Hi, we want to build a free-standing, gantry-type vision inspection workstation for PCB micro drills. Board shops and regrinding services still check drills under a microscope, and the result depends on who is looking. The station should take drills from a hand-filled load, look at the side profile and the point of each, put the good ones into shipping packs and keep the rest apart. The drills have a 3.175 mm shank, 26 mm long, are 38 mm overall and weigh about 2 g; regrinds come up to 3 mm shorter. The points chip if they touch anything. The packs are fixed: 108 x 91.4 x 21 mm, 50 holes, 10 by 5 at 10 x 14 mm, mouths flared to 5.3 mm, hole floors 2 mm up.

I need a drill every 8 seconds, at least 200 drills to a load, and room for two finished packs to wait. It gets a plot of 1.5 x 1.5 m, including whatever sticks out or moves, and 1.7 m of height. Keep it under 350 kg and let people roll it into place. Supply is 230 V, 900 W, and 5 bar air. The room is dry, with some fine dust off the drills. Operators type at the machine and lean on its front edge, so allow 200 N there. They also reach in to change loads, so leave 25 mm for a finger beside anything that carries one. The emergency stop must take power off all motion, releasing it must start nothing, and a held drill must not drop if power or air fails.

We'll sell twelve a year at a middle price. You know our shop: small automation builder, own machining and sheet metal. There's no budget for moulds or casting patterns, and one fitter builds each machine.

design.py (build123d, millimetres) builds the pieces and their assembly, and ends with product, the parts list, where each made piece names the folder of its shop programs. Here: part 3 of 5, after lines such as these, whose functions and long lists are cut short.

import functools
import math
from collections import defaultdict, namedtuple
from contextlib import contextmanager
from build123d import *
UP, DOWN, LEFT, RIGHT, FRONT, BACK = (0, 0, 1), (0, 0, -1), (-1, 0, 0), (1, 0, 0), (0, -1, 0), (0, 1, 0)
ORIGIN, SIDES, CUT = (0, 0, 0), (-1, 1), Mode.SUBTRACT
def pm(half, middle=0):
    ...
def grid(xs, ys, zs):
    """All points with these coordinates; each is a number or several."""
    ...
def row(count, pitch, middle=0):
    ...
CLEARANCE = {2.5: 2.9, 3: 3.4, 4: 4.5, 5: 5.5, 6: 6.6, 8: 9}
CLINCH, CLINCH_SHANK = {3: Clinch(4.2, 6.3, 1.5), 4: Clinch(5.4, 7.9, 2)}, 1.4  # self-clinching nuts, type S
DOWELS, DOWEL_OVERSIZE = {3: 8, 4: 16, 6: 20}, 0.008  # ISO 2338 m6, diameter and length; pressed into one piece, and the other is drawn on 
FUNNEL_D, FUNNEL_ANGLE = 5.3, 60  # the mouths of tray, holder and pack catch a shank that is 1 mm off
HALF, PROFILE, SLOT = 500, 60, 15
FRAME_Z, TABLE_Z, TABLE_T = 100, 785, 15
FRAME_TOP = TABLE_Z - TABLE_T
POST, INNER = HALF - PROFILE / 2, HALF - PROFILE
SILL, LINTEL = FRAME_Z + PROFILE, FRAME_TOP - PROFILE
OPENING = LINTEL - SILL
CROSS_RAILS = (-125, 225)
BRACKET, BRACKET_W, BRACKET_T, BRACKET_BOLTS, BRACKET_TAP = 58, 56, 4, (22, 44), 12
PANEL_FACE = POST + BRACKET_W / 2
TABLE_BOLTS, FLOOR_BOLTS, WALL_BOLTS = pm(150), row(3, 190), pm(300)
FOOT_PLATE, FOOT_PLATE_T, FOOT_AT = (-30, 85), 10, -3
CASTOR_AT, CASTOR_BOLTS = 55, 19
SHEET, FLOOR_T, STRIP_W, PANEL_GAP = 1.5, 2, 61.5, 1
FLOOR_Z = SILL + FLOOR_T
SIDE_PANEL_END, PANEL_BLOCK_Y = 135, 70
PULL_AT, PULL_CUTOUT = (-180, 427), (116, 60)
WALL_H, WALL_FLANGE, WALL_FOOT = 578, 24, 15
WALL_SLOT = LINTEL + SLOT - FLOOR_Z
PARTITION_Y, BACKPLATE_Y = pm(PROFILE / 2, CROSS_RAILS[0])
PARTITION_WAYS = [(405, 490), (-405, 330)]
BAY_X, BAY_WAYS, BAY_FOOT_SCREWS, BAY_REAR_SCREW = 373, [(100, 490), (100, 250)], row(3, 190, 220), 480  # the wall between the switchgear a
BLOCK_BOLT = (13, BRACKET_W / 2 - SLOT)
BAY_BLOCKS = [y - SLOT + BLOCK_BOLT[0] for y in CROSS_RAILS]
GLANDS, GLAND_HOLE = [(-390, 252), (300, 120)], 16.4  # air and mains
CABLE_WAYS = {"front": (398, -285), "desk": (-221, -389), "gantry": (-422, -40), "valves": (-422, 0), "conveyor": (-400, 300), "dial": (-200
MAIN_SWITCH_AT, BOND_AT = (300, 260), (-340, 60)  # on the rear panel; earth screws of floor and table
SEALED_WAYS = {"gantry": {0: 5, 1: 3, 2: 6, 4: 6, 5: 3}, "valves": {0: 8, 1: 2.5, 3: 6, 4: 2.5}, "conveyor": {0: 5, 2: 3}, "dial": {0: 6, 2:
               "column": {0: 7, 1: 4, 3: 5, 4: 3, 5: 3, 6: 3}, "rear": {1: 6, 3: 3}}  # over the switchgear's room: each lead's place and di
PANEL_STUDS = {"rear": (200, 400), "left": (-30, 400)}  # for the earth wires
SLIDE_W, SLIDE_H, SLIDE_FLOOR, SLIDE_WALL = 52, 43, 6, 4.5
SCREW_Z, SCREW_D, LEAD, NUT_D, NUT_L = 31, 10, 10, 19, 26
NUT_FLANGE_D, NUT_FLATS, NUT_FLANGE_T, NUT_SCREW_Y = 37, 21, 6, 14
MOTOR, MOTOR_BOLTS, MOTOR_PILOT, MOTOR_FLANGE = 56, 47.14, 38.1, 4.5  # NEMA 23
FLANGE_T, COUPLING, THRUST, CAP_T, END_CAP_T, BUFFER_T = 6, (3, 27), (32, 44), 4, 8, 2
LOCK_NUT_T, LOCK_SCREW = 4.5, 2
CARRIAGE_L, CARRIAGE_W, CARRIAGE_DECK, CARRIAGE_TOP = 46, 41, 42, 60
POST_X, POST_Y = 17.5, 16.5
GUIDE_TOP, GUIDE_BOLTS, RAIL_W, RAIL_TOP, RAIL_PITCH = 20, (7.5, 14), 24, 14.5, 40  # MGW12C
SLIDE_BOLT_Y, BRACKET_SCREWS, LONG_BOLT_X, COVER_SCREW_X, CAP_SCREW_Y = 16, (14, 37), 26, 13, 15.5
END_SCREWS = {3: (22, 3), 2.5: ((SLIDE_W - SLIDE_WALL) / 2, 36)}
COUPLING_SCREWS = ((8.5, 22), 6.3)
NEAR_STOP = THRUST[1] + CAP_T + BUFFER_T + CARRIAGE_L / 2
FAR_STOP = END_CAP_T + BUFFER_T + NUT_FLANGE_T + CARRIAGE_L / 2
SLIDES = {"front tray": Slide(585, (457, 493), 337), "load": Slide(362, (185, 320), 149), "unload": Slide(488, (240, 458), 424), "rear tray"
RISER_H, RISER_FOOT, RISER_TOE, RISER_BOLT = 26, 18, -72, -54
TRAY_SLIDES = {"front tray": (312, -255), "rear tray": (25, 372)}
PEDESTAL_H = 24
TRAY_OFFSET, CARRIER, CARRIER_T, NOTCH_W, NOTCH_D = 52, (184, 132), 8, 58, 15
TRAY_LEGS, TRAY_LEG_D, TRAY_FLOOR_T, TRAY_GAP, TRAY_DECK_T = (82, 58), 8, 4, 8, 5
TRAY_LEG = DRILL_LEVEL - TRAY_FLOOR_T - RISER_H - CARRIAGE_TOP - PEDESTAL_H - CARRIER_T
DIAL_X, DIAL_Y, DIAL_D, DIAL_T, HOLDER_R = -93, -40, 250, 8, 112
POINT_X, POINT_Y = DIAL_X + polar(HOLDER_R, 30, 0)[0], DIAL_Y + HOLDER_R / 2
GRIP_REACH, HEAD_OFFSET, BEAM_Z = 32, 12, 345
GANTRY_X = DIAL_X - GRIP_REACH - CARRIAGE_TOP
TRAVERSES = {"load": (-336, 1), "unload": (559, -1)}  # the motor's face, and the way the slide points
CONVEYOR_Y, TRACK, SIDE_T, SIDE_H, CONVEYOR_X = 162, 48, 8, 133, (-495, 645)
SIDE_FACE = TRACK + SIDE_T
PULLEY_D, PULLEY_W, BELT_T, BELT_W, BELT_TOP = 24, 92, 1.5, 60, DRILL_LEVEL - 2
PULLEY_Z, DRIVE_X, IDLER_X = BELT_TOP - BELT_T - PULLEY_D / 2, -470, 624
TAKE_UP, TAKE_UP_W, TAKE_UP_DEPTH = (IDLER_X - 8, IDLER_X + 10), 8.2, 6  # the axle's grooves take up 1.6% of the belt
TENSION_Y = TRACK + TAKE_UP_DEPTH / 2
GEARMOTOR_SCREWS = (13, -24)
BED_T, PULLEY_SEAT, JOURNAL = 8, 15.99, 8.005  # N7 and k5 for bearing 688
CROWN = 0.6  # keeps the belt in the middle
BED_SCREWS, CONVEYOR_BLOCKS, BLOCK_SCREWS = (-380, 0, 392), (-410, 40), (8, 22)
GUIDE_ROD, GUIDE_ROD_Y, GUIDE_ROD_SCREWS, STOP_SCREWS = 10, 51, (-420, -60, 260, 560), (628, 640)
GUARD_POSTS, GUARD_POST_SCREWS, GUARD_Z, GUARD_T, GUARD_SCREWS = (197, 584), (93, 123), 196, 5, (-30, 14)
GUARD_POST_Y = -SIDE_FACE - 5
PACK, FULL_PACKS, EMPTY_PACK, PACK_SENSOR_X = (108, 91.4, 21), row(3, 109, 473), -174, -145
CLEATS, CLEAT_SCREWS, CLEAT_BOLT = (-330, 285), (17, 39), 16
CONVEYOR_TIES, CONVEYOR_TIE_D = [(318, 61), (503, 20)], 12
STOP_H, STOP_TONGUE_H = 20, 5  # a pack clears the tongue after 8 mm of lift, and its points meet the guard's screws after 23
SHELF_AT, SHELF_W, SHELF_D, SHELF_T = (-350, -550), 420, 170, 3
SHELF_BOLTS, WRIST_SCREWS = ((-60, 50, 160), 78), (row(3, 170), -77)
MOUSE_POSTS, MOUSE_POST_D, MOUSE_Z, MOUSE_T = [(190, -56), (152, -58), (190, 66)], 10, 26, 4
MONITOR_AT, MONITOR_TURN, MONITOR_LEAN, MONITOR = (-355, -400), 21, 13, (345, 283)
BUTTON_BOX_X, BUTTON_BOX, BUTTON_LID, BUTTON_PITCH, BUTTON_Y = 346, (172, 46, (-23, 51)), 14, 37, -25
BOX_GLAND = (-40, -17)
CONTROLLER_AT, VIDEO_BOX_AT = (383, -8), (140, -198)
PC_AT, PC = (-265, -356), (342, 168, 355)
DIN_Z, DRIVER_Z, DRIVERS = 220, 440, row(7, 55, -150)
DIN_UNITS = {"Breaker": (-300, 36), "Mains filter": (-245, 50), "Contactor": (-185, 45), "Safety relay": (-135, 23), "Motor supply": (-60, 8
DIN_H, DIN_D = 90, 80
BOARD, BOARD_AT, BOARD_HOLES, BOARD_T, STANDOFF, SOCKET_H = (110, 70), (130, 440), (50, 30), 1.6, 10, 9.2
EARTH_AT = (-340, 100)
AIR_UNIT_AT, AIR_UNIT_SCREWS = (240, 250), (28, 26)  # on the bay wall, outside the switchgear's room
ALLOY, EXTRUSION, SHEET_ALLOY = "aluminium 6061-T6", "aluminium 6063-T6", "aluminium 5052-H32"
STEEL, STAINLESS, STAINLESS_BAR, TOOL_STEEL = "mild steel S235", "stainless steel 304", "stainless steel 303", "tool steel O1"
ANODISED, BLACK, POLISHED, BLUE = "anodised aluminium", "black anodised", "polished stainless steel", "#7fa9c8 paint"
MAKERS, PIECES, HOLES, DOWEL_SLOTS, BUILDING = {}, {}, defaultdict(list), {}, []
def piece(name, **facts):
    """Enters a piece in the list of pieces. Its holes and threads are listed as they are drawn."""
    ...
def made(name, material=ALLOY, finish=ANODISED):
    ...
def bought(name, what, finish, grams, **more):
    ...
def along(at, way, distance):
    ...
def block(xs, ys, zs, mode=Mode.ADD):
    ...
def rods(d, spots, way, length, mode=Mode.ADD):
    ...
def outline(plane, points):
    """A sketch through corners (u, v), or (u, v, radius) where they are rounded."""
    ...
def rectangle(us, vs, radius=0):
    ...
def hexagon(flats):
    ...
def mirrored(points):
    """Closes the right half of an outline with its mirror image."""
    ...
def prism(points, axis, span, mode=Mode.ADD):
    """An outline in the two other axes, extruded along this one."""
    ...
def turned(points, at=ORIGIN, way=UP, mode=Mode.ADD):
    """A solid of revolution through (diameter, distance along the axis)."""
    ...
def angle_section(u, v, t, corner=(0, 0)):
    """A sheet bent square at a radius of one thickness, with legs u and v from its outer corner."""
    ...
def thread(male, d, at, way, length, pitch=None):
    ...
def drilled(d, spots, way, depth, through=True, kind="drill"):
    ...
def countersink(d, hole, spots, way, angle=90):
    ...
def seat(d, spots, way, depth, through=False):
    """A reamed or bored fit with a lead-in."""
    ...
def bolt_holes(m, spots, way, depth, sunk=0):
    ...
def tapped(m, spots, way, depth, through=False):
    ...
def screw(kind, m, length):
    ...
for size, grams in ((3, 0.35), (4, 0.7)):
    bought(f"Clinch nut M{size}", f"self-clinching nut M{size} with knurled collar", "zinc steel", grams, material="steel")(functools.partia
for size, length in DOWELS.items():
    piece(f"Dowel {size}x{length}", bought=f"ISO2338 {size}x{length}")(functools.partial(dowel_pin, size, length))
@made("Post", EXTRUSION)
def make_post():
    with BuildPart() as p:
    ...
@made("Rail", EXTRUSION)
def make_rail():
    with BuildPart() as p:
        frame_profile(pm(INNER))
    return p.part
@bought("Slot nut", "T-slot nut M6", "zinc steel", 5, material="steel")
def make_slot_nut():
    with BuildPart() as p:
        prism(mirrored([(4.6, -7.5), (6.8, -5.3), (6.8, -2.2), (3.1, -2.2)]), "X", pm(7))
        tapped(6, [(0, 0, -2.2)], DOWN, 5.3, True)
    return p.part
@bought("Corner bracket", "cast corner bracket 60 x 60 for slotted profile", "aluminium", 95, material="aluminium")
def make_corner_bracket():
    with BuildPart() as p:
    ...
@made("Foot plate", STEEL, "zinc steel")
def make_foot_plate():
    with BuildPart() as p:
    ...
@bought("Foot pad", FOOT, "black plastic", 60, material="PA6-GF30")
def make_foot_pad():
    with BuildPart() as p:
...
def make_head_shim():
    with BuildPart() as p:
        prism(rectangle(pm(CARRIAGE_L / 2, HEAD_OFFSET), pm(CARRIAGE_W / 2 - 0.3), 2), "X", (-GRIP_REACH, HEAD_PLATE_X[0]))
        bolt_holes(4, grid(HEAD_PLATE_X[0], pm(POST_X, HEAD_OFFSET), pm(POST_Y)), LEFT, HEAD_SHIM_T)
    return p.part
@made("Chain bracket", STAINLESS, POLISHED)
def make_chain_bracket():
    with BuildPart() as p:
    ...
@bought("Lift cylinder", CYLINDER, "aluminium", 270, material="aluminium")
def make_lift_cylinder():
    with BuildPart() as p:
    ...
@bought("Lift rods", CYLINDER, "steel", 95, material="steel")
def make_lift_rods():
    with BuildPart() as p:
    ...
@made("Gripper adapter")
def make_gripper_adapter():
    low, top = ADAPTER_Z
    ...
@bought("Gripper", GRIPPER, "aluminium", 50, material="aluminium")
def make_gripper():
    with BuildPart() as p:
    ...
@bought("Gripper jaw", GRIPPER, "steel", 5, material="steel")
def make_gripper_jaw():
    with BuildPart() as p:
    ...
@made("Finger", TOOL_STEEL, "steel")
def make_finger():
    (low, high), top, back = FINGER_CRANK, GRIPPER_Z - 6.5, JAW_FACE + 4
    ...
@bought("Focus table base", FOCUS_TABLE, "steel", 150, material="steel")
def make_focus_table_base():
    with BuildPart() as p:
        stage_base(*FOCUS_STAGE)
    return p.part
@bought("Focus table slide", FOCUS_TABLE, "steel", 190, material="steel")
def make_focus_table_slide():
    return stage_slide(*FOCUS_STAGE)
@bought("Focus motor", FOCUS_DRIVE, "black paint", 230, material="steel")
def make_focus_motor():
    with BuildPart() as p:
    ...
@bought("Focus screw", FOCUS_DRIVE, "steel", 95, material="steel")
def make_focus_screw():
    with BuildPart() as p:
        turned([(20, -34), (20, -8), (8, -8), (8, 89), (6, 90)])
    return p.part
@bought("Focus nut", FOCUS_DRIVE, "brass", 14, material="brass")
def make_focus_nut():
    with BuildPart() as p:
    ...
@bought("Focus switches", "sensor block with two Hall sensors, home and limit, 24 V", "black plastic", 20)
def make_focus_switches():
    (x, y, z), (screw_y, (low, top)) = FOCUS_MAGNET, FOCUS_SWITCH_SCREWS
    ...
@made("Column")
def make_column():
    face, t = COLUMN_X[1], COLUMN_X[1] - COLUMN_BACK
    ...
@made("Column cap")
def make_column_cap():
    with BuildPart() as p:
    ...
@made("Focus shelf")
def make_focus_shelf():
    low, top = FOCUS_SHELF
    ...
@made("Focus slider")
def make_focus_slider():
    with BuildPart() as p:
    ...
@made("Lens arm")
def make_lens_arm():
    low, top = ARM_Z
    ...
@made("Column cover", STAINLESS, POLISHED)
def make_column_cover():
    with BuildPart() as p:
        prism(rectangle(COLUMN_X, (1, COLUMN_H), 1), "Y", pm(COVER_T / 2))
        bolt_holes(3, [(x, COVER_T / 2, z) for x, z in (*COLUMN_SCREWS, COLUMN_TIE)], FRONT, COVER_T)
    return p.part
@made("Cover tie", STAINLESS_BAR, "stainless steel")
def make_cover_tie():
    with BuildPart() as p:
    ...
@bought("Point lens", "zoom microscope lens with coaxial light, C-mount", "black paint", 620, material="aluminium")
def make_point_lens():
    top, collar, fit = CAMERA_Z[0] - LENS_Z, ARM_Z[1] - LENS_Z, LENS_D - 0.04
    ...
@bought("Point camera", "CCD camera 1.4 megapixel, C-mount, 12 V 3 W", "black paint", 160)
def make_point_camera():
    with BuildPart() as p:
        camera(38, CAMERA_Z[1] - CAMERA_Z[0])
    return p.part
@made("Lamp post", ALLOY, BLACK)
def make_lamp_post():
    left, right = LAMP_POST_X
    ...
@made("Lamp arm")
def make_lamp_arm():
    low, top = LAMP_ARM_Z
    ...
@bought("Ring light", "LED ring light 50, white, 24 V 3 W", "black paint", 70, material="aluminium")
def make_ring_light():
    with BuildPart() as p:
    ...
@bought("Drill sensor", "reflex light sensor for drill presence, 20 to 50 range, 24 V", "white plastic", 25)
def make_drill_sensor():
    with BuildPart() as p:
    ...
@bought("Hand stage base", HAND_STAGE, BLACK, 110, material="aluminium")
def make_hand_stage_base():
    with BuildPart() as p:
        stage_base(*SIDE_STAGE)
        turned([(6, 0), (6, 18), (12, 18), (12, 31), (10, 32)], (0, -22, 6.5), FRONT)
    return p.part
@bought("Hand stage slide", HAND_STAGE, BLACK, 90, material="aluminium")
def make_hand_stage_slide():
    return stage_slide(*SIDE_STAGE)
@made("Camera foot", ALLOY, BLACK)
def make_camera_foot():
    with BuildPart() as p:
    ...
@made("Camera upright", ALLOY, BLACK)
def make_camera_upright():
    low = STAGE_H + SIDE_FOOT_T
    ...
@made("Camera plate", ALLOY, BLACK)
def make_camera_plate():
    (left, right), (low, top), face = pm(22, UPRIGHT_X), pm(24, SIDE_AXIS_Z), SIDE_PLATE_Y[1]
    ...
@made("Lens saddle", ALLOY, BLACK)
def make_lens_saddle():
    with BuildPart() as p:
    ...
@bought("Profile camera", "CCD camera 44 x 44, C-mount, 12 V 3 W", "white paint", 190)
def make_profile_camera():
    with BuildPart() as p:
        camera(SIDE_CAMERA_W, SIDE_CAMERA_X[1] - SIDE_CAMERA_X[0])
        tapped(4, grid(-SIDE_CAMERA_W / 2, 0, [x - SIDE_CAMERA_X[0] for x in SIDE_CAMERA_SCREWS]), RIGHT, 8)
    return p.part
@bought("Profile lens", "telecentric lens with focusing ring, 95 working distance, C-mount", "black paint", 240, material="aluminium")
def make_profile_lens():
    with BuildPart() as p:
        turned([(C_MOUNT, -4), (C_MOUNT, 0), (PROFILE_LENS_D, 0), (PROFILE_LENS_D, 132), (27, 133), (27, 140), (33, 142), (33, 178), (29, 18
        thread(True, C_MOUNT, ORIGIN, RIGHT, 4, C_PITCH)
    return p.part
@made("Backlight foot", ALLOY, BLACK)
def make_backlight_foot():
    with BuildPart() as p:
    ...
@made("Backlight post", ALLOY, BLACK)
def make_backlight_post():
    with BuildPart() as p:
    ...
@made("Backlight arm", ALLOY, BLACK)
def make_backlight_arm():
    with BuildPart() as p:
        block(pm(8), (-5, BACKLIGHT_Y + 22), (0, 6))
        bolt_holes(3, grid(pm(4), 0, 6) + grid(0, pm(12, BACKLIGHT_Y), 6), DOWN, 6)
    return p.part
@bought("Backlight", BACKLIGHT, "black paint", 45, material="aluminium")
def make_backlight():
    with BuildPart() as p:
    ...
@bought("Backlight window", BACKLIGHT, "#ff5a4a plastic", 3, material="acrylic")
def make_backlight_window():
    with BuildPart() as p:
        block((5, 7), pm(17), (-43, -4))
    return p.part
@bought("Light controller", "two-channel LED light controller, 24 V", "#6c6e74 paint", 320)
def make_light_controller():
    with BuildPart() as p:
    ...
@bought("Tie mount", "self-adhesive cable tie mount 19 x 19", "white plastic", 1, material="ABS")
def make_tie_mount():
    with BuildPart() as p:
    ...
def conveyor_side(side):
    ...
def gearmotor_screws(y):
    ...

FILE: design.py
@made("Front conveyor side")
def make_front_conveyor_side():
    with BuildPart() as p:
        conveyor_side(-1)
        seat(PULLEY_SEAT, [(DRIVE_X, -TRACK, PULLEY_Z)], FRONT, SIDE_T, True)
        spots = grid(GUARD_POSTS, -SIDE_FACE, GUARD_POST_SCREWS) + grid(pm(28, PACK_SENSOR_X), -SIDE_FACE, 112) + [(BED_SCREWS[-1], -SIDE_FACE, GUARD_POST_SCREWS[0])]
        tapped(4, spots, BACK, SIDE_T, True)
        drilled(8, gearmotor_screws(-SIDE_FACE), BACK, SIDE_T)  # for the motor's screws and their driver
    return p.part


@made("Rear conveyor side")
def make_rear_conveyor_side():
    with BuildPart() as p:
        conveyor_side(1)
        drilled(16.2, [(DRIVE_X, SIDE_FACE, PULLEY_Z)], FRONT, SIDE_T)
        bolt_holes(4, gearmotor_screws(SIDE_FACE), FRONT, SIDE_T)
        tapped(3, grid(STOP_SCREWS, TRACK + SIDE_T / 2, SIDE_H), DOWN, 7)
    return p.part


@made("Conveyor block")
def make_conveyor_block():
    with BuildPart() as p:
        block(pm(10), pm(TRACK), (0, 30))
        for side in SIDES:
            tapped(6, grid(0, side * TRACK, BLOCK_SCREWS), (0, -side, 0), 11)
    return p.part


@made("Conveyor tie", STAINLESS_BAR, "stainless steel")
def make_conveyor_tie():
    with BuildPart() as p:
        rods(CONVEYOR_TIE_D, [ORIGIN], UP, 2 * TRACK)
        tapped(6, [ORIGIN], UP, 11)
        tapped(6, [(0, 0, 2 * TRACK)], DOWN, 11)
    return p.part


@made("Conveyor bed")
def make_conveyor_bed():
    with BuildPart() as p:
        block((DRIVE_X + 20, IDLER_X - 20), pm(TRACK), pm(BED_T / 2))
        for side in SIDES:
            tapped(4, grid(BED_SCREWS, side * TRACK, 0), (0, -side, 0), 10)
    return p.part


@made("Conveyor cleat")
def make_conveyor_cleat():
    with BuildPart() as p:
        prism([(0, 0), (0, 50), (-6, 50), (-6, 6, 3.2), (-24, 6), (-24, 0)], "X", pm(7))
        bolt_holes(4, grid(0, 0, CLEAT_SCREWS), FRONT, 6)
        bolt_holes(5, [(0, -CLEAT_BOLT, 0)], UP, 6)
    return p.part


# Pulleys and axle lie along z, which points to the front of the conveyor
PULLEY_PROFILE = [(PULLEY_D - CROWN, -PULLEY_W / 2), *[(PULLEY_D, z) for z in pm(BELT_W / 4)], (PULLEY_D - CROWN, PULLEY_W / 2)]
DRIVE_PULLEY_PROFILE = [*PULLEY_PROFILE, (10, PULLEY_W / 2), (10, TRACK), (JOURNAL, TRACK), (JOURNAL, TRACK + 5), (7.2, TRACK + 5.5)]
AXLE_HALF = [(10, PULLEY_W / 2 - 5), (JOURNAL, PULLEY_W / 2 - 5), (JOURNAL, TRACK + TAKE_UP_DEPTH - 0.5), (7.4, TRACK + TAKE_UP_DEPTH - 0.2)]
AXLE_PROFILE = [(d, -z) for d, z in reversed(AXLE_HALF)] + AXLE_HALF
PULLEY_SET_SCREW = -38


@made("Drive pulley")
def make_drive_pulley():
    with BuildPart() as p:
        turned(DRIVE_PULLEY_PROFILE)
        seat(8, [(0, 0, -PULLEY_W / 2)], UP, 18)
        drilled(7.8, [(0, 0, -PULLEY_W / 2)], UP, 20, False)
        tapped(4, [(0, PULLEY_D / 2, PULLEY_SET_SCREW)], FRONT, PULLEY_D / 2 - 3, True)
    return p.part


@made("Idler pulley")
def make_idler_pulley():
    with BuildPart() as p:
        turned(PULLEY_PROFILE)
        for side in SIDES:
            drilled(13, [(0, 0, side * PULLEY_W / 2)], (0, 0, -side), PULLEY_W / 2)
            seat(PULLEY_SEAT, [(0, 0, side * PULLEY_W / 2)], (0, 0, -side), 5)
    return p.part


@made("Idler axle", STAINLESS_BAR, "stainless steel")
def make_idler_axle():
    with BuildPart() as p:
        turned(AXLE_PROFILE)
        tapped(3, grid(JOURNAL / 2, 0, pm(TENSION_Y)), LEFT, JOURNAL, True)
    return p.part


@piece("Pulley inner ring", bought="BEARING 688")
def make_pulley_inner_ring():
    return ring(8, 10.6, 5)


@piece("Pulley outer ring", bought="BEARING 688")
def make_pulley_outer_ring():
    return ring(10.7, 16, 5)


@bought("Belt", "endless polyurethane flat belt 60 x 1.5", "#4d625c rubber", 230, material="rubber")
def make_belt():
    with BuildPart() as p:
        with BuildSketch(Plane.XZ):
            SlotCenterToCenter(IDLER_X - DRIVE_X, PULLEY_D + 2 * BELT_T)
            SlotCenterToCenter(IDLER_X - DRIVE_X, PULLEY_D, mode=CUT)
        extrude(amount=BELT_W / 2, both=True)
    return p.part


GEARMOTOR = "stepper gear motor 48 V 1.2 A, 0.3 N m, 10:1, 1.5 N m at the shaft, with encoder"


@bought("Gearmotor", GEARMOTOR, "dark grey paint", 620, material="steel")
def make_gearmotor():
    with BuildPart() as p:
        prism(rectangle(pm(22), (-30, 14), 4), "Y", (0, 36))
        rods(40, [(0, 36, -8)], BACK, 60)
        rods(16, [ORIGIN], FRONT, 3)
        turned([(8.06, -3), (8.06, 9.9), (14.2, 9.9), (14.2, 20.1)], ORIGIN, BACK, CUT)
        tapped(4, grid(pm(GEARMOTOR_SCREWS[0]), 0, GEARMOTOR_SCREWS[1]), BACK, 10)
    return p.part


@bought("Gearmotor shaft", GEARMOTOR, "steel", 30, material="steel")
def make_gearmotor_shaft():
    with BuildPart() as p:
        turned([(7, -26), (7.97, -25.5), (7.97, 10), (14, 10), (14, 20)], ORIGIN, BACK)
        block(pm(4), (-26, -8), (3.5, 4), CUT)
    return p.part


@made("Guide rod", STAINLESS, POLISHED)
def make_guide_rod():
    with BuildPart() as p:
        rods(GUIDE_ROD, [(CONVEYOR_X[0] + 5, 0, 0)], RIGHT, 1112)
        bolt_holes(3, grid(GUIDE_ROD_SCREWS, 0, GUIDE_ROD / 2), DOWN, GUIDE_ROD, 4)
    return p.part


@made("Pack stop")
def make_pack_stop():
    end = CONVEYOR_X[1]
    with BuildPart() as p:
        prism([(end - 22, TRACK), (end - 8, TRACK, 3.2), (end - 8, 20), (end, 20), (end, SIDE_FACE), (end - 22, SIDE_FACE)], "Z", (0, STOP_TONGUE_H))
        block((end - 22, end), (TRACK, SIDE_FACE), (0, STOP_H))
        bolt_holes(3, grid(STOP_SCREWS, TRACK + SIDE_T / 2, STOP_H), DOWN, STOP_H)
    return p.part


@made("Guard post")
def make_guard_post():
    with BuildPart() as p:
        block(pm(7.5), pm(5), (GUARD_POST_SCREWS[0] - 7, GUARD_Z))
        bolt_holes(4, grid(0, -5, GUARD_POST_SCREWS), BACK, 10)
        tapped(4, [(0, 0, GUARD_Z)], DOWN, 9)
    return p.part


def guard_screws(xs, z):
    return grid(xs, (GUARD_POST_Y, *GUARD_SCREWS), z)


@made("Guard arm", "acrylic", "clear")
def make_guard_arm():
    with BuildPart() as p:
        prism(rectangle(pm(7.5), (GUARD_POST_Y - 8, 26), 2), "Z", (0, GUARD_T))
        bolt_holes(4, guard_screws(0, GUARD_T), DOWN, GUARD_T)
    return p.part


@made("Guard", "acrylic", "clear")
def make_guard():
    with BuildPart() as p:
        prism(rectangle((150, 658), (GUARD_POST_Y - 10, 30), 3), "Z", (0, GUARD_T))
        bolt_holes(4, guard_screws(GUARD_POSTS, GUARD_T), DOWN, GUARD_T)
    return p.part


@piece("Nut M4", bought="ISO4032 M4")
def make_nut():
    with BuildPart() as p:
        prism(hexagon(7), "Z", (0, 3.2))
        rods(4, [ORIGIN], UP, 3.2, CUT)
    return p.part


@bought("Pack sensor", "flat photoelectric sensor for pack position, 24 V", "white plastic", 40)
def make_pack_sensor():
    with BuildPart() as p:
        prism([(0, 104), (0, 131), (-2, 133), (-2, 148), (-8, 148), (-8, 104)], "X", pm(40))
        bolt_holes(4, grid(pm(28), -8, 112), BACK, 8, 3)
    return p.part

PACK_PLACES = grid(row(10, 10), row(5, 14), 2)


def pack():
    prism(rectangle(pm(PACK[0] / 2), pm(PACK[1] / 2), 3), "Z", (0, PACK[2]))


@bought("Empty pack", "pack for 50 PCB drills", "#c5cabb plastic", 45, material="PP", prop=True)
def make_empty_pack():
    with BuildPart() as p:
        pack()
        rods(3.3, PACK_PLACES, UP, PACK[2], CUT)
        countersink(FUNNEL_D, 3.3, [(x, y, PACK[2]) for x, y, _ in PACK_PLACES], DOWN, FUNNEL_ANGLE)
    return p.part


@bought("Full pack", "pack of 50 PCB drills", "#c5cabb plastic", 145, material="PP", prop=True)
def make_full_pack():
    with BuildPart() as p:
        pack()
        drills(PACK_PLACES)
    return p.part


# ---------------------------------------------------------------- operator's place


@made("Keyboard shelf", SHEET_ALLOY)
def make_keyboard_shelf():
    x, t = SHELF_W / 2, SHELF_T
    with BuildPart() as p:
        prism(mirrored([(x, 0, 2.5 * t), (x, 22), (x - t, 22), (x - t, t, 1.5 * t)]), "Y", pm(SHELF_D / 2))
        fillet(p.edges().filter_by(Axis.X).group_by(Axis.Z)[-1], 4)
        bolt_holes(5, grid(*SHELF_BOLTS, t), DOWN, t)
        bolt_holes(4, grid(*WRIST_SCREWS, t), DOWN, t)
        bolt_holes(4, [(*at, t) for at in MOUSE_POSTS], DOWN, t)
    return p.part


@made("Wrist rest", EXTRUSION)
def make_wrist_rest():
    front = -SHELF_D / 2
    with BuildPart() as p:
        prism([(front + 16, SHELF_T), (front + 16, 23, 9), (front - 14, 23, 15), (front - 14, -6, 11), (front - 0.5, -6), (front - 0.5, SHELF_T)], "X", pm(SHELF_W / 2 - 8))
        tapped(4, grid(*WRIST_SCREWS, SHELF_T), UP, 9)
    return p.part


@made("Mouse plate", SHEET_ALLOY)
def make_mouse_plate():
    with BuildPart() as p:
        prism([(78, -67, 3), (208, -67, 3), (208, 80, 3), (100, 80, 3), (100, 10, 3), (78, 10, 3)], "Z", (0, MOUSE_T))
        bolt_holes(4, [(*at, MOUSE_T) for at in MOUSE_POSTS], DOWN, MOUSE_T)
    return p.part


@made("Mouse spacer", STAINLESS_BAR, "stainless steel")
def make_mouse_spacer():
    return spacer(MOUSE_POST_D, CLEARANCE[4], MOUSE_Z - SHELF_T)


@bought("Keyboard", "compact USB keyboard 285 x 136", "black plastic", 380)
def make_keyboard():
    with BuildPart() as p:
        prism(rectangle(pm(142.5), pm(68), 6), "Z", (0, 14))
        with BuildSketch(Plane.XY.offset(14)):
            with Locations((0, 11)), GridLocations(18, 19, 15, 5):
                Rectangle(16, 17)
            with Locations(*[(x, -46) for x in row(15, 18) if abs(x) > 50]):
                Rectangle(16, 17)
            with Locations((0, -46)):
                Rectangle(88, 17)
        extrude(amount=6, taper=18)
    return p.part


@bought("Mouse", "USB mouse", "black plastic", 90)
def make_mouse():
    with BuildPart() as p:
        for z, width, length, y in ((0, 29, 52, 0), (10, 32, 56, 0), (22, 28, 47, -3), (31, 18, 30, -8), (35, 6, 11, -11)):
            with BuildSketch(Plane.XY.offset(z)), Locations((0, y)):
                Ellipse(length, width, rotation=90)
        loft()
        rods(18, [(-3, 27, 21)], RIGHT, 6)
    return p.part


SCREEN = "15 inch LCD monitor with stand, 230 V 25 W"
SCREEN_PLANE = Plane((-7, -29, 51), x_dir=RIGHT, z_dir=(0, -math.cos(math.radians(MONITOR_LEAN)), math.sin(math.radians(MONITOR_LEAN))))


def screen_slab(width, heights, radius, depth, mode=Mode.ADD, taper=0):
    extrude(outline(SCREEN_PLANE, rectangle(pm(width / 2), heights, radius)), -depth, taper=taper, mode=mode)


@bought("Monitor", SCREEN, "#2c2d30 plastic", 2700)
def make_monitor():
    with BuildPart() as p:
        with BuildSketch():
            Ellipse(105, 55)
        extrude(amount=13)
        chamfer(p.edges().group_by(Axis.Z)[-1], 5)
        prism(rectangle(pm(54, -7), (-12, 16), 6), "Z", (13, 100))
        screen_slab(MONITOR[0], (0, MONITOR[1]), 5, 16)
        screen_slab(190, (40, 240), 15, 40)
        screen_slab(306, (35, 265), 0, 4, CUT)
        with Locations(SCREEN_PLANE), Locations(*[(x, 11) for x in row(5, 20)]):
            Cylinder(3.5, 3)
    return p.part


@bought("Monitor panel", SCREEN, "#efe9c4 plastic", 500)
def make_monitor_panel():
    with BuildPart() as p:
        screen_slab(306, (35, 265), 0, 4)
        screen_slab(306, (35, 265), 0, 2, CUT)
    return p.part


STATION = "push-button enclosure 172 x 74 x 60 for four 22 mm units"
BUTTONS_X = row(4, BUTTON_PITCH, 3)
LID_SCREWS = (pm(BUTTON_BOX[0] / 2 - 7), (BUTTON_BOX[2][0] + 7, BUTTON_BOX[2][1] - 7))


@bought("Button box", STATION, "#f3efdc plastic", 150, material="ABS")
def make_button_box():
    width, depth, (low, top) = BUTTON_BOX
    with BuildPart() as p:
        prism(rectangle(pm(width / 2), (low, top), 7), "Y", (-depth, 0))
        block(pm(width / 2 - 12), (-depth, -4), (low + 3, top - 3), CUT)
        drilled(22.3, grid(BUTTONS_X, BUTTON_Y, top), DOWN, 3)
        bolt_holes(6, grid(pm(60), 0, 0), FRONT, 4)
        drilled(GLAND_HOLE, [(*BOX_GLAND, low)], UP, 3)
        tapped(4, grid(LID_SCREWS[0], -depth, LID_SCREWS[1]), BACK, 10)
    return p.part


@bought("Button box lid", "lid of the push-button enclosure", "#f3efdc plastic", 50, material="ABS")
def make_button_box_lid():
    width, _, (low, top) = BUTTON_BOX
    with BuildPart() as p:
        prism(rectangle(pm(width / 2), (low, top), 7), "Y", (-BUTTON_LID, 0))
        fillet(p.faces().sort_by(Axis.Y)[0].edges(), 2)
        chamfer(p.faces().sort_by(Axis.Y)[-1].edges(), 0.6)
        block(pm(width / 2 - 12), (3 - BUTTON_LID, 0), (low + 3, top - 3), CUT)
        bolt_holes(4, grid(LID_SCREWS[0], -BUTTON_LID, LID_SCREWS[1]), BACK, BUTTON_LID, 2.5)
    return p.part


def operator(head):
    """A 22 mm unit with its contact block under the panel."""
    turned([(20, -30), (20, -14), (22, -14), (22, 0), *head])
    thread(True, 22, ORIGIN, DOWN, 14, 1)


@bought("Ring nut", "ring nut M22 x 1", "black plastic", 2, material="PA6")
def make_ring_nut():
    thread(False, 22, ORIGIN, UP, 6, 1)
    return ring(22, 29, 6)


def bezel():
    with BuildPart() as p:
        operator([(29, 0), (28, 11), (23, 11), (23, 8)])
    return p.part


def button_cap():
    with BuildPart() as p:
        turned([(22.8, 8), (22.8, 12.5), (18, 14)])
    return p.part


for title, use, finish in (("Start", "start", "#22b07c plastic"), ("Hold", "hold and reset, two contacts", "#ff7a1a plastic")):
    bought(f"{title} button", f"22 mm push button, {use}, 24 V", "black plastic", 30)(bezel)
    bought(f"{title} cap", f"22 mm push button, {use}, 24 V", finish, 2)(button_cap)


@bought("Selector", "22 mm selector switch, 24 V", "black plastic", 35)
def make_selector():
    with BuildPart() as p:
        operator([(29, 0), (27, 11)])
        prism([(-12, 11), (12, 11), (11, 24, 2), (-11, 24, 2)], "X", pm(3.5))
    return p.part


@bought("Stop button", "22 mm emergency stop switch, two break contacts", "#a3202c plastic", 45)
def make_stop_button():
    with BuildPart() as p:
        operator([(28, 0), (28, 7), (20, 8), (20, 13), (29, 14), (29, 19), (22, 22)])
    return p.part


@bought("Main switch", "22 mm rotary main switch, two-pole, 230 V 16 A, with shrouded terminals", "#a3202c plastic", 60)
def make_main_switch():
    with BuildPart() as p:
        operator([(44, 0), (42, 6)])
        prism([(-18, 6), (18, 6), (16, 22, 2), (-16, 22, 2)], "X", pm(4))
    return p.part


COMPUTER = "tower PC with motion card and capture card, 230 V 250 W"


@bought("PC", COMPUTER, "#3d4042 paint", 8200, material="steel")
def make_pc():
    length, width, height = PC
    with BuildPart() as p:
        prism(rectangle(pm(width / 2), (0, height), 4), "X", (0, length))
        with BuildSketch(Plane.XZ.offset(width / 2)):  # vents and grip
            with Locations((165, 68)), GridLocations(9, 32, 27, 2):
                Rectangle(4.5, 20)
            with Locations((28, 165)):
                RectangleRounded(24, 80, 8)
        extrude(amount=-3, mode=CUT)
    return p.part


@bought("PC front", COMPUTER, "silver plastic", 300, material="ABS")
def make_pc_front():
    _, width, height = PC
    with BuildPart() as p:
        prism([(0, 0), (20, 0, 6), (34, height / 2, 900), (24, height, 12), (0, height)], "Y", pm(width / 2))
        for z in (255, 300):  # drive bays
            block((22, 40), pm(width / 2 - 10), (z, z + 41), CUT)
        for z in row(4, 18, 50):  # louvres
            block((18, 40), pm(width / 2 - 10), pm(2, z), CUT)
        for z in (130, 200):  # seams of the socket door
            block((28, 40), pm(width / 2 - 10), pm(0.5, z), CUT)
        for y in pm(width / 2 - 10):
            block((28, 40), pm(0.5, y), (130, 245), CUT)
        rods(18, [(20, 0, 222)], RIGHT, 14)
    return p.part


@bought("Video box", "video splitter in a desk case, 12 V", "#3f7fe0 paint", 280)
def make_video_box():
    with BuildPart() as p:
        prism([(-38, 0), (38, 0), (38, 42, 2), (-38, 26, 2)], "X", pm(49))
        rods(14, grid((-25, 22), -20, 26), UP, 14)
    return p.part


# ---------------------------------------------------------------- switchgear

DIN_SCREWS = (-335, -10, 335)


def board_holes(y):
    return grid(pm(BOARD_HOLES[0], BOARD_AT[0]), y, pm(BOARD_HOLES[1], BOARD_AT[1]))


BACKPLATE_NUTS = {3: board_holes(0), 4: grid(DRIVERS, 0, pm(55, DRIVER_Z)) + grid(DIN_SCREWS, 0, DIN_Z) + [(EARTH_AT[0], 0, EARTH_AT[1])]}


@made("Backplate", "galvanised steel DX51D", "zinc steel")
def make_backplate():
    with BuildPart() as p:
        prism(angle_section(WALL_FLANGE, WALL_H, FLOOR_T), "X", pm(370))
        bolt_holes(6, grid(WALL_BOLTS, FLOOR_T, WALL_SLOT), FRONT, FLOOR_T)
        bolt_holes(4, grid(WALL_BOLTS, WALL_FOOT, FLOOR_T), DOWN, FLOOR_T)
        for m, spots in BACKPLATE_NUTS.items():
            drilled(CLINCH[m].hole, spots, BACK, FLOOR_T)
    return p.part


@bought("DIN rail", "DIN rail 35 x 7.5, 700 long", "zinc steel", 230, material="steel")
def make_din_rail():
    with BuildPart() as p:
        prism([(y, z) for z, y in mirrored([(13.5, 0), (13.5, 6.5), (17.5, 6.5), (17.5, 7.5), (12.5, 7.5), (12.5, 1)])], "X", pm(350))
        bolt_holes(4, grid(DIN_SCREWS, 0, 0), BACK, 1)
    return p.part


def din_unit(name):
    """A case with terminal shoulders above and below, and a clip for the 35 mm rail."""
    span = pm(DIN_UNITS[name][1] / 2)
    with BuildPart() as p:
        prism([(y, z) for z, y in mirrored([(DIN_H / 2, 4), (DIN_H / 2, DIN_D - 20), (24, DIN_D - 20), (24, DIN_D)])], "X", span)
        prism([(y, z) for z, y in mirrored([(15.5, 4), (15.5, 6.5), (17.5, 6.5), (17.5, 7.5)])], "X", span, CUT)
    return p.part


for title, what, finish, grams in (
    ("Breaker", "two-pole circuit breaker 230 V 10 A, 30 mA residual current trip", "white plastic", 220),
    ("Mains filter", "mains filter 230 V 10 A", "zinc steel", 300),
    ("Contactor", "contactor 230 V 9 A, coil 24 V, mirror contact", "grey plastic", 350),
    ("Safety relay", "two-channel safety relay 24 V, monitored manual reset, three safety contacts and a signal contact", "yellow plastic", 180),
    ("Motor supply", "power supply 230 V to 48 V 7.5 A", "aluminium", 1300),
    ("Logic supply", "power supply 230 V to 24 V 5 A", "aluminium", 550),
    ("Terminal row", "row of fused terminal blocks 20 A", "grey plastic", 200),
    ("Motion terminal", "isolated terminal unit of the motion card, 8 axes, 32 inputs, 16 outputs", "green plastic", 380),
):
    bought(title, f"{what}, with DIN rail clip", finish, grams)(functools.partial(din_unit, title))


@bought("Stepper driver", "microstep driver 20 to 50 V, 4.2 A", "black paint", 280)
def make_stepper_driver():
    with BuildPart() as p:
        block(pm(17), (0, 3), pm(60))
        block(pm(17), (3, 76), pm(49))
        block(pm(5), (76, 86), (-42, -6))  # keyed plug for supply and motor
        block(pm(5), (76, 86), (12, 42))  # keyed plug for step and direction
        bolt_holes(4, grid(0, 0, pm(55)), BACK, 3)
    return p.part


@made("Output board", "FR4", "green")
def make_output_board():
    with BuildPart() as p:
        block(pm(BOARD[0] / 2), pm(BOARD[1] / 2), (0, BOARD_T))
        drilled(3.2, grid(pm(BOARD_HOLES[0]), pm(BOARD_HOLES[1]), 0), UP, BOARD_T)
    return p.part


@bought("Standoff", "hexagon spacer M3 x 10, male and female", "brass", 2, material="brass")
def make_standoff():
    with BuildPart() as p:
        prism(hexagon(5.5), "Z", (0, STANDOFF))
        rods(3, [ORIGIN], DOWN, 5)
        thread(True, 3, ORIGIN, DOWN, 5)
        tapped(3, [(0, 0, STANDOFF)], DOWN, 6)
    return p.part


@bought("Earth lug", "ring lug M4 for the earth wire", "tin", 1, material="copper")
def make_earth_lug():
    with BuildPart() as p:
        rods(8, [ORIGIN], UP, 0.8)
        block((0, 16), pm(2.2), (0, 0.8))
        rods(4.4, [(8, 0, 2.3)], RIGHT, 8)
        rods(4.3, [ORIGIN], UP, 0.8, CUT)
    return p.part


@bought("Lock washer", "serrated lock washer DIN 6798 M4", "zinc steel", 0.15, material="steel")
def make_lock_washer():
    return ring(4.3, 8, 0.5)


@bought("Filter regulator", "air filter-regulator G1/4 with gauge, hand shut-off and soft-start solenoid dump valve 24 V 2 W, 10 bar", "grey plastic", 560)
def make_filter_regulator():
    with BuildPart() as p:
        block(pm(35), (0, 3), (-12, 34))
        block((20, 56), (8, 48), pm(18))  # dump valve and its coil
        block((36, 56), (17, 39), (18, 48))
        block(pm(20), (3, 50), pm(18))
        turned([(14, -75), (34, -62), (34, 18), (28, 18), (26, 55)], (0, 28, 0))
        rods(30, [(0, 50, 0)], BACK, 14)
        bolt_holes(4, grid(pm(AIR_UNIT_SCREWS[0]), 0, AIR_UNIT_SCREWS[1]), BACK, 3)
    return p.part


# ---------------------------------------------------------------- putting it together

PLACES, BODIES, STEPS = defaultdict(list), defaultdict(list, frame=[]), [[]]
JOINS, JOINTS, STOPS, COUPLES, DRIVES, LOOPS, TOOLS, CABLES = ([] for _ in range(8))
HERE, TABLE = Location(), Pos(0, 0, TABLE_Z)
DIAL, GANTRY, POINT = TABLE * Pos(DIAL_X, DIAL_Y), TABLE * Pos(GANTRY_X, DIAL_Y), TABLE * Pos(POINT_X, POINT_Y)
CONVEYOR, BACKPLATE, BUTTONS = TABLE * Pos(0, CONVEYOR_Y), Pos(0, BACKPLATE_Y, FLOOR_Z), Pos(BUTTON_BOX_X, -HALF, LINTEL + SLOT)
BAY = Pos(BAY_X, 0, FLOOR_Z)
AIR_UNIT = BAY * Pos(0, *AIR_UNIT_AT) * Rot(0, 0, -90)


def point(frame, at):
    return [round(v, 3) for v in (frame * Pos(at)).position]


def direction(frame, way):
    return [round(b - a, 3) for a, b in zip(point(frame, ORIGIN), point(frame, way))]


def facing(at, z, x=None):
    """The place of a piece whose own z (and x) point these ways."""
    return Location(Plane(at, x_dir=x, z_dir=z))


def against(way):
    return tuple(-w for w in way)


def copy_of(name, place, body="frame"):
    PLACES[name].append(place)
    BODIES[body].append(f"{name}-{len(PLACES[name])}")
    return BODIES[body][-1]


def step(names, frame, side, travel):
    STEPS[-1].append({"put": names, "from": direction(frame, side), "travel": travel})
    return names


def put(name, frame, at=HERE, side=UP, travel=60, body="frame"):
    """One copy, which comes to its place in the frame from that side."""
    return step([copy_of(name, frame * at, body)], frame, side, travel)[0]


def put_all(name, frame, places, side=UP, travel=60, body="frame"):
    return step([copy_of(name, frame * at, body) for at in places], frame, side, travel)


def put_unit(frame, side, travel, *parts):
    """The parts (name, place, body) of one bought unit."""
    return step([copy_of(name, frame * at, body) for name, at, body in parts], frame, side, travel)


def bolts(m, length, frame, spots, way, body="frame", sunk=0, kind="Cap screw", travel=0):
    return put_all(screw(kind, m, length), frame, [facing(along(at, way, sunk), against(way)) for at in spots], against(way), travel or length + sunk + 2, body)


buttons = functools.partial(bolts, kind="Button screw")
countersunk = functools.partial(bolts, kind="Countersunk screw")


@contextmanager
def aside(name, frame, side, travel):
    """What is put inside is built on the bench, and fitted as one."""
    STEPS.append([])
    yield
    steps = STEPS.pop()
    STEPS[-1].append({"group": name, "steps": steps})
    step([f"@{name}"], frame, side, travel)


def press_in(name, host, frame, spots, side, travel):
    body = next(body for body in BODIES if host in BODIES[body])
    JOINS.extend([copy, host, "press"] for copy in put_all(name, frame, [facing(at, side) for at in spots], side, travel, body))


def clinch(m, sheet, frame, spots, side):
    """Nuts that are pressed into this side of a sheet."""
    press_in(f"Clinch nut M{m}", sheet, frame, spots, side, 10)


def dowels(d, host, frame, spots, side, sunk=None):
    """Pins that are pressed into this side of a piece, by half their length unless sunk says otherwise."""
    press_in(f"Dowel {d}x{DOWELS[d]}", host, frame, [along(at, side, -(sunk or DOWELS[d] / 2)) for at in spots], side, DOWELS[d] + 2)


def joint(name, kind, on, moves, frame, at, axis, **more):
    JOINTS.append({"name": name, "type": kind, "on": on, "moves": moves, "at": point(frame, at), "axis": direction(frame, axis), **more})


def drive(name, by, rated, peak, speed):
    DRIVES.append({"joint": name, "by": list(by), "rated": rated, "peak": peak, "speed": speed, "brake": False})


def stops(name, travel, *between):
    STOPS.extend({"joint": name, "at": end, "between": list(between)} for end in travel)

def copies(name):
    return [place * MAKERS[name]() for place in PLACES[name]]


# Earth screws of backplate, floor, table and frame
EARTHS = [BACKPLATE * facing((EARTH_AT[0], FLOOR_T, EARTH_AT[1]), BACK, RIGHT), facing((*BOND_AT, FLOOR_Z), UP, BACK), facing((*BOND_AT, FRAME_TOP), DOWN, BACK),
          facing((BRACKET_TAP - INNER, CROSS_RAILS[1] + PROFILE / 2 + BRACKET_TAP, LINTEL + (PROFILE - BRACKET_W) / 2), DOWN, RIGHT)]
FACES = [Rot(0, 0, angle) for angle in (0, 90, 180, 270)]  # front, right, rear, left


def opening(face):
    """The middle of an opening's sill, on the corner brackets' outer sides."""
    return face * Pos(0, -PANEL_FACE, SILL)


PANEL_EARTHS = [opening(face) * facing((x, 0, z), BACK, DOWN) for face, (x, z) in zip(FACES[2:], PANEL_STUDS.values())]


def build_cabinet():
    corners = [(face * facing((side * INNER, -POST, z), way, (-side, 0, 0)), BRACKET_BOLTS[1]) for face in FACES for z, way in ((SILL, UP), (LINTEL, DOWN)) for side in SIDES]
    corners[5] = (corners[5][0], BRACKET_BOLTS)  # the one in the open bay has all eight bolts
    corners += [(facing((side * INNER, y + PROFILE / 2, LINTEL + PROFILE / 2), BACK, (-side, 0, 0)), BRACKET_BOLTS[1]) for y in CROSS_RAILS for side in SIDES]
    blocks = [opening(face) * Pos(PANEL_BLOCK_Y, 0, z) * Rot(0, angle, 0) for face in FACES[1:] for z, angle in ((0, 0), (OPENING, 180))]
    bay_blocks = [facing((BAY_X - SHEET, y, LINTEL), DOWN, FRONT) for y in BAY_BLOCKS]

    nuts = [at * Pos(spot) for at, xs in corners for spot in grid(xs, pm(SLOT), 0)]
    nuts += [at * facing(spot, RIGHT, UP) for at, zs in corners for spot in grid(0, pm(SLOT), zs)]
    nuts += [facing((x, y, FRAME_TOP), UP, RIGHT if abs(y) > INNER else BACK) for x, y, _ in RAIL_BOLTS]
    nuts += [Pos(spot) for spot in grid(FLOOR_BOLTS, pm(POST + SLOT), SILL)] + [at * Pos(*BLOCK_BOLT) for at in blocks]
    nuts += [at * Pos(*BLOCK_BOLT) * Rot(0, 0, 90) for at in bay_blocks]
    walls = [(WALL_BOLTS, PARTITION_Y, FRONT), (WALL_BOLTS, BACKPLATE_Y, BACK), (pm(60, BUTTON_BOX_X), -HALF, FRONT)]
    nuts += [facing(spot, way, RIGHT) for xs, y, way in walls for spot in grid(xs, y, LINTEL + SLOT)]

    def profile(name, place, side):
        room = (PROFILE / 2, PROFILE / 2, INNER if name == "Rail" else FRAME_TOP)
        inside = [nut for nut in nuts if all(abs(v) <= most for v, most in zip(point(place.inverse(), nut.position), room))]
        with aside(f"{name.lower()} {len(PLACES[name]) + 1} with its nuts", HERE, side, 80):
            put(name, place)
            put_all("Slot nut", HERE, inside, direction(place, UP), 2 * INNER + 20)

    for k, face in enumerate(FACES):
        profile("Post", face * Pos(-POST, -POST, FRAME_Z), direction(face, FRONT))
        profile("Rail", face * facing((0, -POST, FRAME_Z + PROFILE / 2), RIGHT, UP), direction(face, FRONT))
    floor = Pos(0, 0, SILL)
    with aside("floor with its nuts", floor, UP, FRAME_TOP):
        clinch(4, put("Floor sheet", floor), floor, FLOOR_NUTS, DOWN)
    wall = Pos(0, PARTITION_Y, FLOOR_Z)
    partition = put("Partition", wall, travel=640)
    buttons(4, 6, wall, grid(WALL_BOLTS, WALL_FOOT, SHEET), DOWN)
    for place in [face * Pos(0, -POST) for face in FACES] + [Pos(0, y) for y in CROSS_RAILS]:
        profile("Rail", place * facing((0, 0, LINTEL + PROFILE / 2), RIGHT, UP), UP)
    for at, reach in corners:
        put("Corner bracket", at, side=(1, 0, 1), travel=20)
        bolts(6, 12, at, grid(reach, pm(SLOT), BRACKET_T), DOWN, travel=70)
        bolts(6, 12, at, grid(BRACKET_T, pm(SLOT), reach), LEFT, travel=70)

    for face in FACES:
        corner = face * Pos(-POST, -POST, FRAME_Z)
        put("Foot plate", corner, side=DOWN)
        countersunk(8, 25, corner, grid(pm(SLOT), SLOT, -FOOT_PLATE_T) + [(SLOT, -SLOT, -FOOT_PLATE_T)], UP)
        castor = Pos(CASTOR_AT, CASTOR_AT, -FOOT_PLATE_T) * face.inverse() * Rot(0, 0, -90)
        put_unit(corner, DOWN, 30, ("Castor fork", castor, "frame"), ("Castor wheel", castor, "frame"))  # it swivels and rolls once the foot is screwed up
        buttons(6, 12, corner * castor, grid(pm(CASTOR_BOLTS), pm(CASTOR_BOLTS), -3), UP)
        foot = Pos(FOOT_AT, FOOT_AT, -FRAME_Z)
        with aside(f"foot {len(PLACES['Foot pad']) + 1}", corner, DOWN, 40):
            put_unit(corner, UP, 30, ("Foot pad", foot, "frame"), ("Foot stem", foot, "frame"))
            put("Foot nut", corner, Pos(FOOT_AT, FOOT_AT, -FOOT_PLATE_T - 6))

    buttons(6, 10, HERE, grid(FLOOR_BOLTS, pm(POST + SLOT), FLOOR_Z), DOWN)
    build_bay_wall()
    for places, side in ((blocks, FRONT), (bay_blocks, UP)):
        for at in places:
            put("Panel block", at, side=side)
            bolts(6, 30, at, [(*BLOCK_BOLT, 22)], DOWN)
    buttons(4, 6, BAY, grid(0, BAY_BLOCKS, LINTEL - FLOOR_Z - BRACKET_TAP), LEFT)
    buttons(6, 10, wall, grid(WALL_BOLTS, -SHEET, WALL_SLOT), BACK)
    JOINS.extend([grommet, partition, "snap"] for grommet in put_all("Grommet", wall, [Pos(x, 0, z) for x, z in PARTITION_WAYS], BACK, 10))
    build_switchgear()
    with aside("table with its bushes", TABLE, UP, 60):
        table = put("Table", TABLE)
        for way, at in CABLE_WAYS.items():
            name = f"{way.capitalize()} cable entry" if way in SEALED_WAYS else "Cable bush"
            JOINS.append([put(name, TABLE, Pos(*at, -TABLE_T), DOWN, 20), table, "press"])
    bolts(8, 25, TABLE, POST_BOLTS, DOWN, sunk=9)
    bolts(6, 16, TABLE, RAIL_BOLTS, DOWN, sunk=7)
    for earth in EARTHS:
        put("Lock washer", earth)
        put("Earth lug", earth, Pos(0, 0, 0.5))
        buttons(4, 6, earth, [(0, 0, 1.3)], DOWN, travel=110)


def build_bay_wall():
    with aside("bay wall with its nuts", BAY, BACK, 680):
        wall = put("Bay wall", BAY)
        clinch(4, wall, BAY, air_unit_screws(-SHEET), LEFT)
        clinch(4, wall, BAY, [BAY_REAR_NUT], FRONT)
    STEPS[-1][-1]["turn"] = {"at": point(BAY, (-WALL_FLANGE, 0, 0)), "axis": FRONT, "angle": 35}  # it goes in leaning, through the rear opening, and is stood up
    buttons(4, 6, BAY, grid(-WALL_FOOT, BAY_FOOT_SCREWS, SHEET), DOWN)
    JOINS.extend([grommet, wall, "snap"] for grommet in put_all("Grommet", BAY, [Pos(0, *at) * Rot(0, 0, -90) for at in BAY_WAYS], RIGHT, 10))
    put("Filter regulator", AIR_UNIT, side=BACK)
    buttons(4, 8, BAY, air_unit_screws(3), LEFT, travel=70)


def build_switchgear():
    face = BACKPLATE * Pos(0, FLOOR_T, 0)
    with aside("backplate with its nuts", BACKPLATE, UP, 640):
        plate = put("Backplate", BACKPLATE)
        for m, spots in BACKPLATE_NUTS.items():
            clinch(m, plate, BACKPLATE, spots, FRONT)
    STEPS[-1][-1] = {"put": STEPS[-1][-1]["put"], "path": [[0, 60, 0], [0, 0, 640]]}
    buttons(6, 10, face, grid(WALL_BOLTS, 0, WALL_SLOT), FRONT)
    buttons(4, 6, BACKPLATE, grid(WALL_BOLTS, WALL_FOOT, FLOOR_T), DOWN)
    rail = put("DIN rail", face, Pos(0, 0, DIN_Z), BACK)
    buttons(4, 6, face, grid(DIN_SCREWS, 1, DIN_Z), FRONT)
    for name, (x, width) in reversed(DIN_UNITS.items()):  # slid on from the end; their spring clips also go on and off singly from the front
        JOINS.append([put(name, face, Pos(x, 0, DIN_Z), LEFT, 360 + width / 2 + x), rail, "clamp"])
    put_all("Stepper driver", face, [Pos(x, 0, DRIVER_Z) for x in DRIVERS], BACK)
    buttons(4, 8, face, grid(DRIVERS, 3, pm(55, DRIVER_Z)), FRONT)
    put_all("Standoff", face, [facing(at, BACK) for at in board_holes(0)], BACK, 10)
    put("Output board", face, facing((BOARD_AT[0], STANDOFF, BOARD_AT[1]), BACK, LEFT), BACK)
    buttons(3, 6, face, board_holes(STANDOFF + BOARD_T), FRONT)


def earth_stud(at):
    buttons(4, 8, at, [(0, 0, -SHEET)], UP)
    put("Lock washer", at)
    put("Earth lug", at, Pos(0, 0, 0.5))
    put("Nut M4", at, Pos(0, 0, 1.3))


def close_cabinet():
    front, right, rear, left = map(opening, FACES)
    tower = Pos(*PC_AT, FLOOR_Z)
    pc, _ = put_unit(HERE, (0, -1, 0.1), 300, ("PC", tower, "frame"), ("PC front", tower * Pos(PC[0], 0), "frame"))
    JOINS.extend([name, "Floor sheet-1", "rests"] for name in (pc, put("Video box", HERE, Pos(*VIDEO_BOX_AT, FLOOR_Z))))
    put_all("Front strip", front, [Pos(-INNER, 0, 0), Pos(INNER, 0, OPENING) * Rot(0, 180, 0)], FRONT)
    side = put("Side panel", right, side=FRONT)
    JOINS.append([put("Flush pull", right, Pos(PULL_AT[0], 0, PULL_AT[1]), FRONT), side, "snap"])
    with aside("rear panel with switch and glands", rear, FRONT, 60):
        put("Rear panel", rear, side=FRONT)
        put_all("Gland", rear, [facing((x, -SHEET, z), FRONT) for x, z in GLANDS], FRONT)
        put_all("Gland nut", rear, [facing((x, 0, z), BACK) for x, z in GLANDS], BACK)
        put("Main switch", rear, facing((MAIN_SWITCH_AT[0], -SHEET, MAIN_SWITCH_AT[1]), FRONT), FRONT)
        put("Ring nut", rear, facing((MAIN_SWITCH_AT[0], 0, MAIN_SWITCH_AT[1]), BACK), BACK)
        earth_stud(PANEL_EARTHS[0])
    buttons(4, 6, rear, [(WALL_FOOT - BAY_X, -SHEET, FLOOR_T + BAY_REAR_SCREW)], BACK)
    with aside("left panel with its stud", left, FRONT, 60):
        put("Left panel", left, side=FRONT)
        earth_stud(PANEL_EARTHS[1])
    for frame, xs in ((front, PANEL_SCREWS_X[::2]), (right, PANEL_SCREWS_X[:2]), (rear, PANEL_SCREWS_X), (left, PANEL_SCREWS_X)):
        buttons(4, 6, frame, grid(xs, -SHEET, PANEL_SCREWS), BACK)


def slide_frame(kind):
    if kind in TRAY_SLIDES:
        return TABLE * facing((*TRAY_SLIDES[kind], RISER_H), UP, LEFT)
    start, way = TRAVERSES[kind]
    return GANTRY * facing((0, start, BEAM_Z), RIGHT, (0, way, 0))


def fit_stepper(frame, spindle):
    """The motor's face lies at the frame's origin, and its shaft along x."""
    motor = put_unit(frame, LEFT, 16, ("Stepper", HERE, "frame"), ("Stepper rotor", HERE, spindle))
    bolts(4, 10, frame, grid(-MOTOR_FLANGE, *MOTOR_HOLES), RIGHT)
    return motor


def build_slide(kind, name, speed, travel=None):
    """The rail is the datum: the carriage is tightened next to the fixed bearing, and the end cap with the carriage run up to it."""
    frame, (length, mounts, x), title = slide_frame(kind), SLIDES[kind], kind.capitalize()
    body, spindle, end = f"{kind} carriage", f"{kind} screw", SLIDES[kind].length - END_CAP_T
    on_axis = lambda s: facing((s, 0, SCREW_Z), RIGHT)
    with aside(f"{kind} slide", frame, UP, 60):
        dowels(3, put(f"{title} base", frame), frame, rail_dowels(kind, 0), DOWN, DOWELS[3] + 0.5)
        _, runner = put_unit(frame, UP, 50, (f"{title} guide rail", HERE, "frame"), (f"{title} guide block", Pos(x, 0), body))
        bolts(4, 10, frame, grid(rail_screws(kind), 0, RAIL_TOP), DOWN, sunk=4.2)
        STEPS[-1][-1]["aside"] = {runner: direction(frame, (sum(rail_screws(kind)[:2]) / 2 - x, 0, 0))}
        put("Motor bracket", frame, side=LEFT)
        countersunk(4, 12, frame, grid(BRACKET_SCREWS, pm(SLIDE_BOLT_Y), 0), UP)
        put_unit(frame, RIGHT, 16, ("Thrust outer ring", on_axis(THRUST[0]), "frame"), ("Thrust inner ring", on_axis(THRUST[0]), spindle))
        cap = put("Bearing cap", frame, Pos(THRUST[1], 0, SCREW_Z))
        countersunk(3, 10, frame, grid(THRUST[1] + CAP_T, pm(CAP_SCREW_Y), SCREW_Z), LEFT)
        near = put("Buffer", frame, on_axis(THRUST[1] + CAP_T), RIGHT, 10)
        with aside(f"{kind} carriage with screw", frame, RIGHT, 40):
            carriage = put("Carriage", frame, Pos(x, 0), body=body)
            magnet = put("Magnet", frame, facing((x, -CARRIAGE_W / 2, SCREW_Z), BACK), FRONT, 10, body)
            with aside(f"{kind} screw with its tail bearing", frame, RIGHT, x + 20):  # pressed on by its inner ring, with the screw's other end on the anvil
                shaft, nut = put_unit(frame, RIGHT, 20, (f"{title} ball screw", Pos(0, 0, SCREW_Z), spindle), (f"{title} ball nut", Pos(x + CARRIAGE_L / 2, 0, SCREW_Z), body))
                _, tail = put_unit(frame, RIGHT, 10, ("Tail outer ring", on_axis(end), "frame"), ("Tail inner ring", on_axis(end), spindle))
            bolts(3, 10, frame, grid(x + CARRIAGE_L / 2 + NUT_FLANGE_T, pm(NUT_SCREW_Y), SCREW_Z), LEFT, body, 3)
        bolts(3, 20, frame, grid(pm(GUIDE_BOLTS[0], x), pm(GUIDE_BOLTS[1]), CARRIAGE_DECK), DOWN, body, 5)
        lock = facing((THRUST[0] - LOCK_NUT_T, 0, SCREW_Z), RIGHT, UP)
        put("Lock nut", frame, lock, LEFT, 40, spindle)
        bolts(2.5, 3, frame * lock, [(7, 0, LOCK_SCREW)], LEFT, spindle, kind="Set screw", travel=12)
        with aside(f"{kind} coupling", frame, LEFT, 40):
            coupling = put("Coupling", frame, Pos(0, 0, SCREW_Z), body=spindle)
            bolts(2.5, 8, frame, grid(*COUPLING_SCREWS, SCREW_Z + 3), DOWN, spindle)
        motor = fit_stepper(frame * Pos(0, 0, SCREW_Z), spindle)
        with aside(f"{kind} end cap", frame, RIGHT, 20):
            end_cap = put("End cap", frame, Pos(end, 0))
            far = put("Buffer", frame, on_axis(end - BUFFER_T), LEFT, 10)
        for m, (y, z) in END_SCREWS.items():
            bolts(m, 16, frame, grid(length, pm(y), z), LEFT)
        put(f"{title} cover", frame)
        buttons(3, 6, frame, cover_screws(kind), DOWN)
        put(f"{title} switch rail", frame, Pos(0, -SLIDE_W / 2, SCREW_Z), FRONT, 10)
        buttons(3, 6, frame, grid(switch_screws(kind), -SLIDE_W / 2 - 3, SCREW_Z), BACK)
    bolts(4, 45, frame, grid(LONG_BOLT_X, pm(SLIDE_BOLT_Y), SLIDE_H), DOWN, sunk=5)
    buttons(4, 12, frame, grid(mounts, pm(SLIDE_BOLT_Y), SLIDE_FLOOR), DOWN)

    ends = [NEAR_STOP - x, length - FAR_STOP - x]
    JOINS.extend([[near, cap, "glue"], [far, end_cap, "glue"], [magnet, carriage, "glue"], [coupling, shaft, "clamp"], [coupling, motor[1], "clamp"], [tail, shaft, "press"]])
    joint(name, "slide", "frame", body, frame, (x, 0, RAIL_TOP), RIGHT, range=travel or ends)
    joint(spindle, "hinge", "frame", spindle, frame, (THRUST[0], 0, SCREW_Z), RIGHT)
    STOPS.extend({"joint": name, "at": at, "between": pair} for at, pair in zip(ends, ([carriage, near], [nut, far])) if at in (travel or ends))
    COUPLES.append({"follows": spindle, "drive": name, "ratio": -360 / LEAD, "between": [shaft, nut], "unit": True})
    drive(name, motor, 340 * 200 // speed, 680, speed)  # a lead of 10 at 90%: 1.2 N m at rest, 0.6 at 200 mm/s, 0.3 at 400


def build_tray_station(kind, lot, travel=None):
    build_slide(kind, kind, 200, travel)
    body, (x, y) = f"{kind} carriage", TRAY_SLIDES[kind]
    saddle = TABLE * Pos(x - SLIDES[kind].carriage, y, RISER_H + CARRIAGE_TOP + PEDESTAL_H)
    put("Tray pedestal", saddle, Pos(0, 0, -PEDESTAL_H), body=body)
    if kind == "rear tray":
        frame, turn = saddle * Pos(TRAY_OFFSET, 0), HERE
    else:
        frame, turn = saddle * Pos(-TRAY_OFFSET, 0), Rot(0, 0, 180)
    carrier = put("Tray carrier", frame, turn, body=body)
    bolts(4, 35, saddle, grid(pm(POST_X), pm(POST_Y), CARRIER_T), DOWN, body, 4)
    floor_top = CARRIER_T + TRAY_LEG + TRAY_FLOOR_T
    with aside(kind, frame, UP, 20):
        floor = put("Tray floor", frame, Pos(0, 0, CARRIER_T + TRAY_LEG), body=body)
        legs = put_all("Tray leg", frame, map(Pos, tray_corners(CARRIER_T)), DOWN, 30, body)
        put_all("Tray spacer", frame, map(Pos, tray_corners(floor_top)), body=body)
        put("Tray deck", frame, Pos(0, 0, floor_top + TRAY_GAP), body=body)
        buttons(4, 8, frame, tray_corners(floor_top + TRAY_GAP + TRAY_DECK_T), DOWN, body)
    JOINS.extend([leg, carrier, "rests"] for leg in legs)
    JOINS.append([put(lot, frame, Pos(0, 0, floor_top), UP, 20, body), floor, "rests"])
    TOOLS.append({"on": carrier, "at": point(frame, (0, 0, CARRIER_T)), "payload_kg": 2})
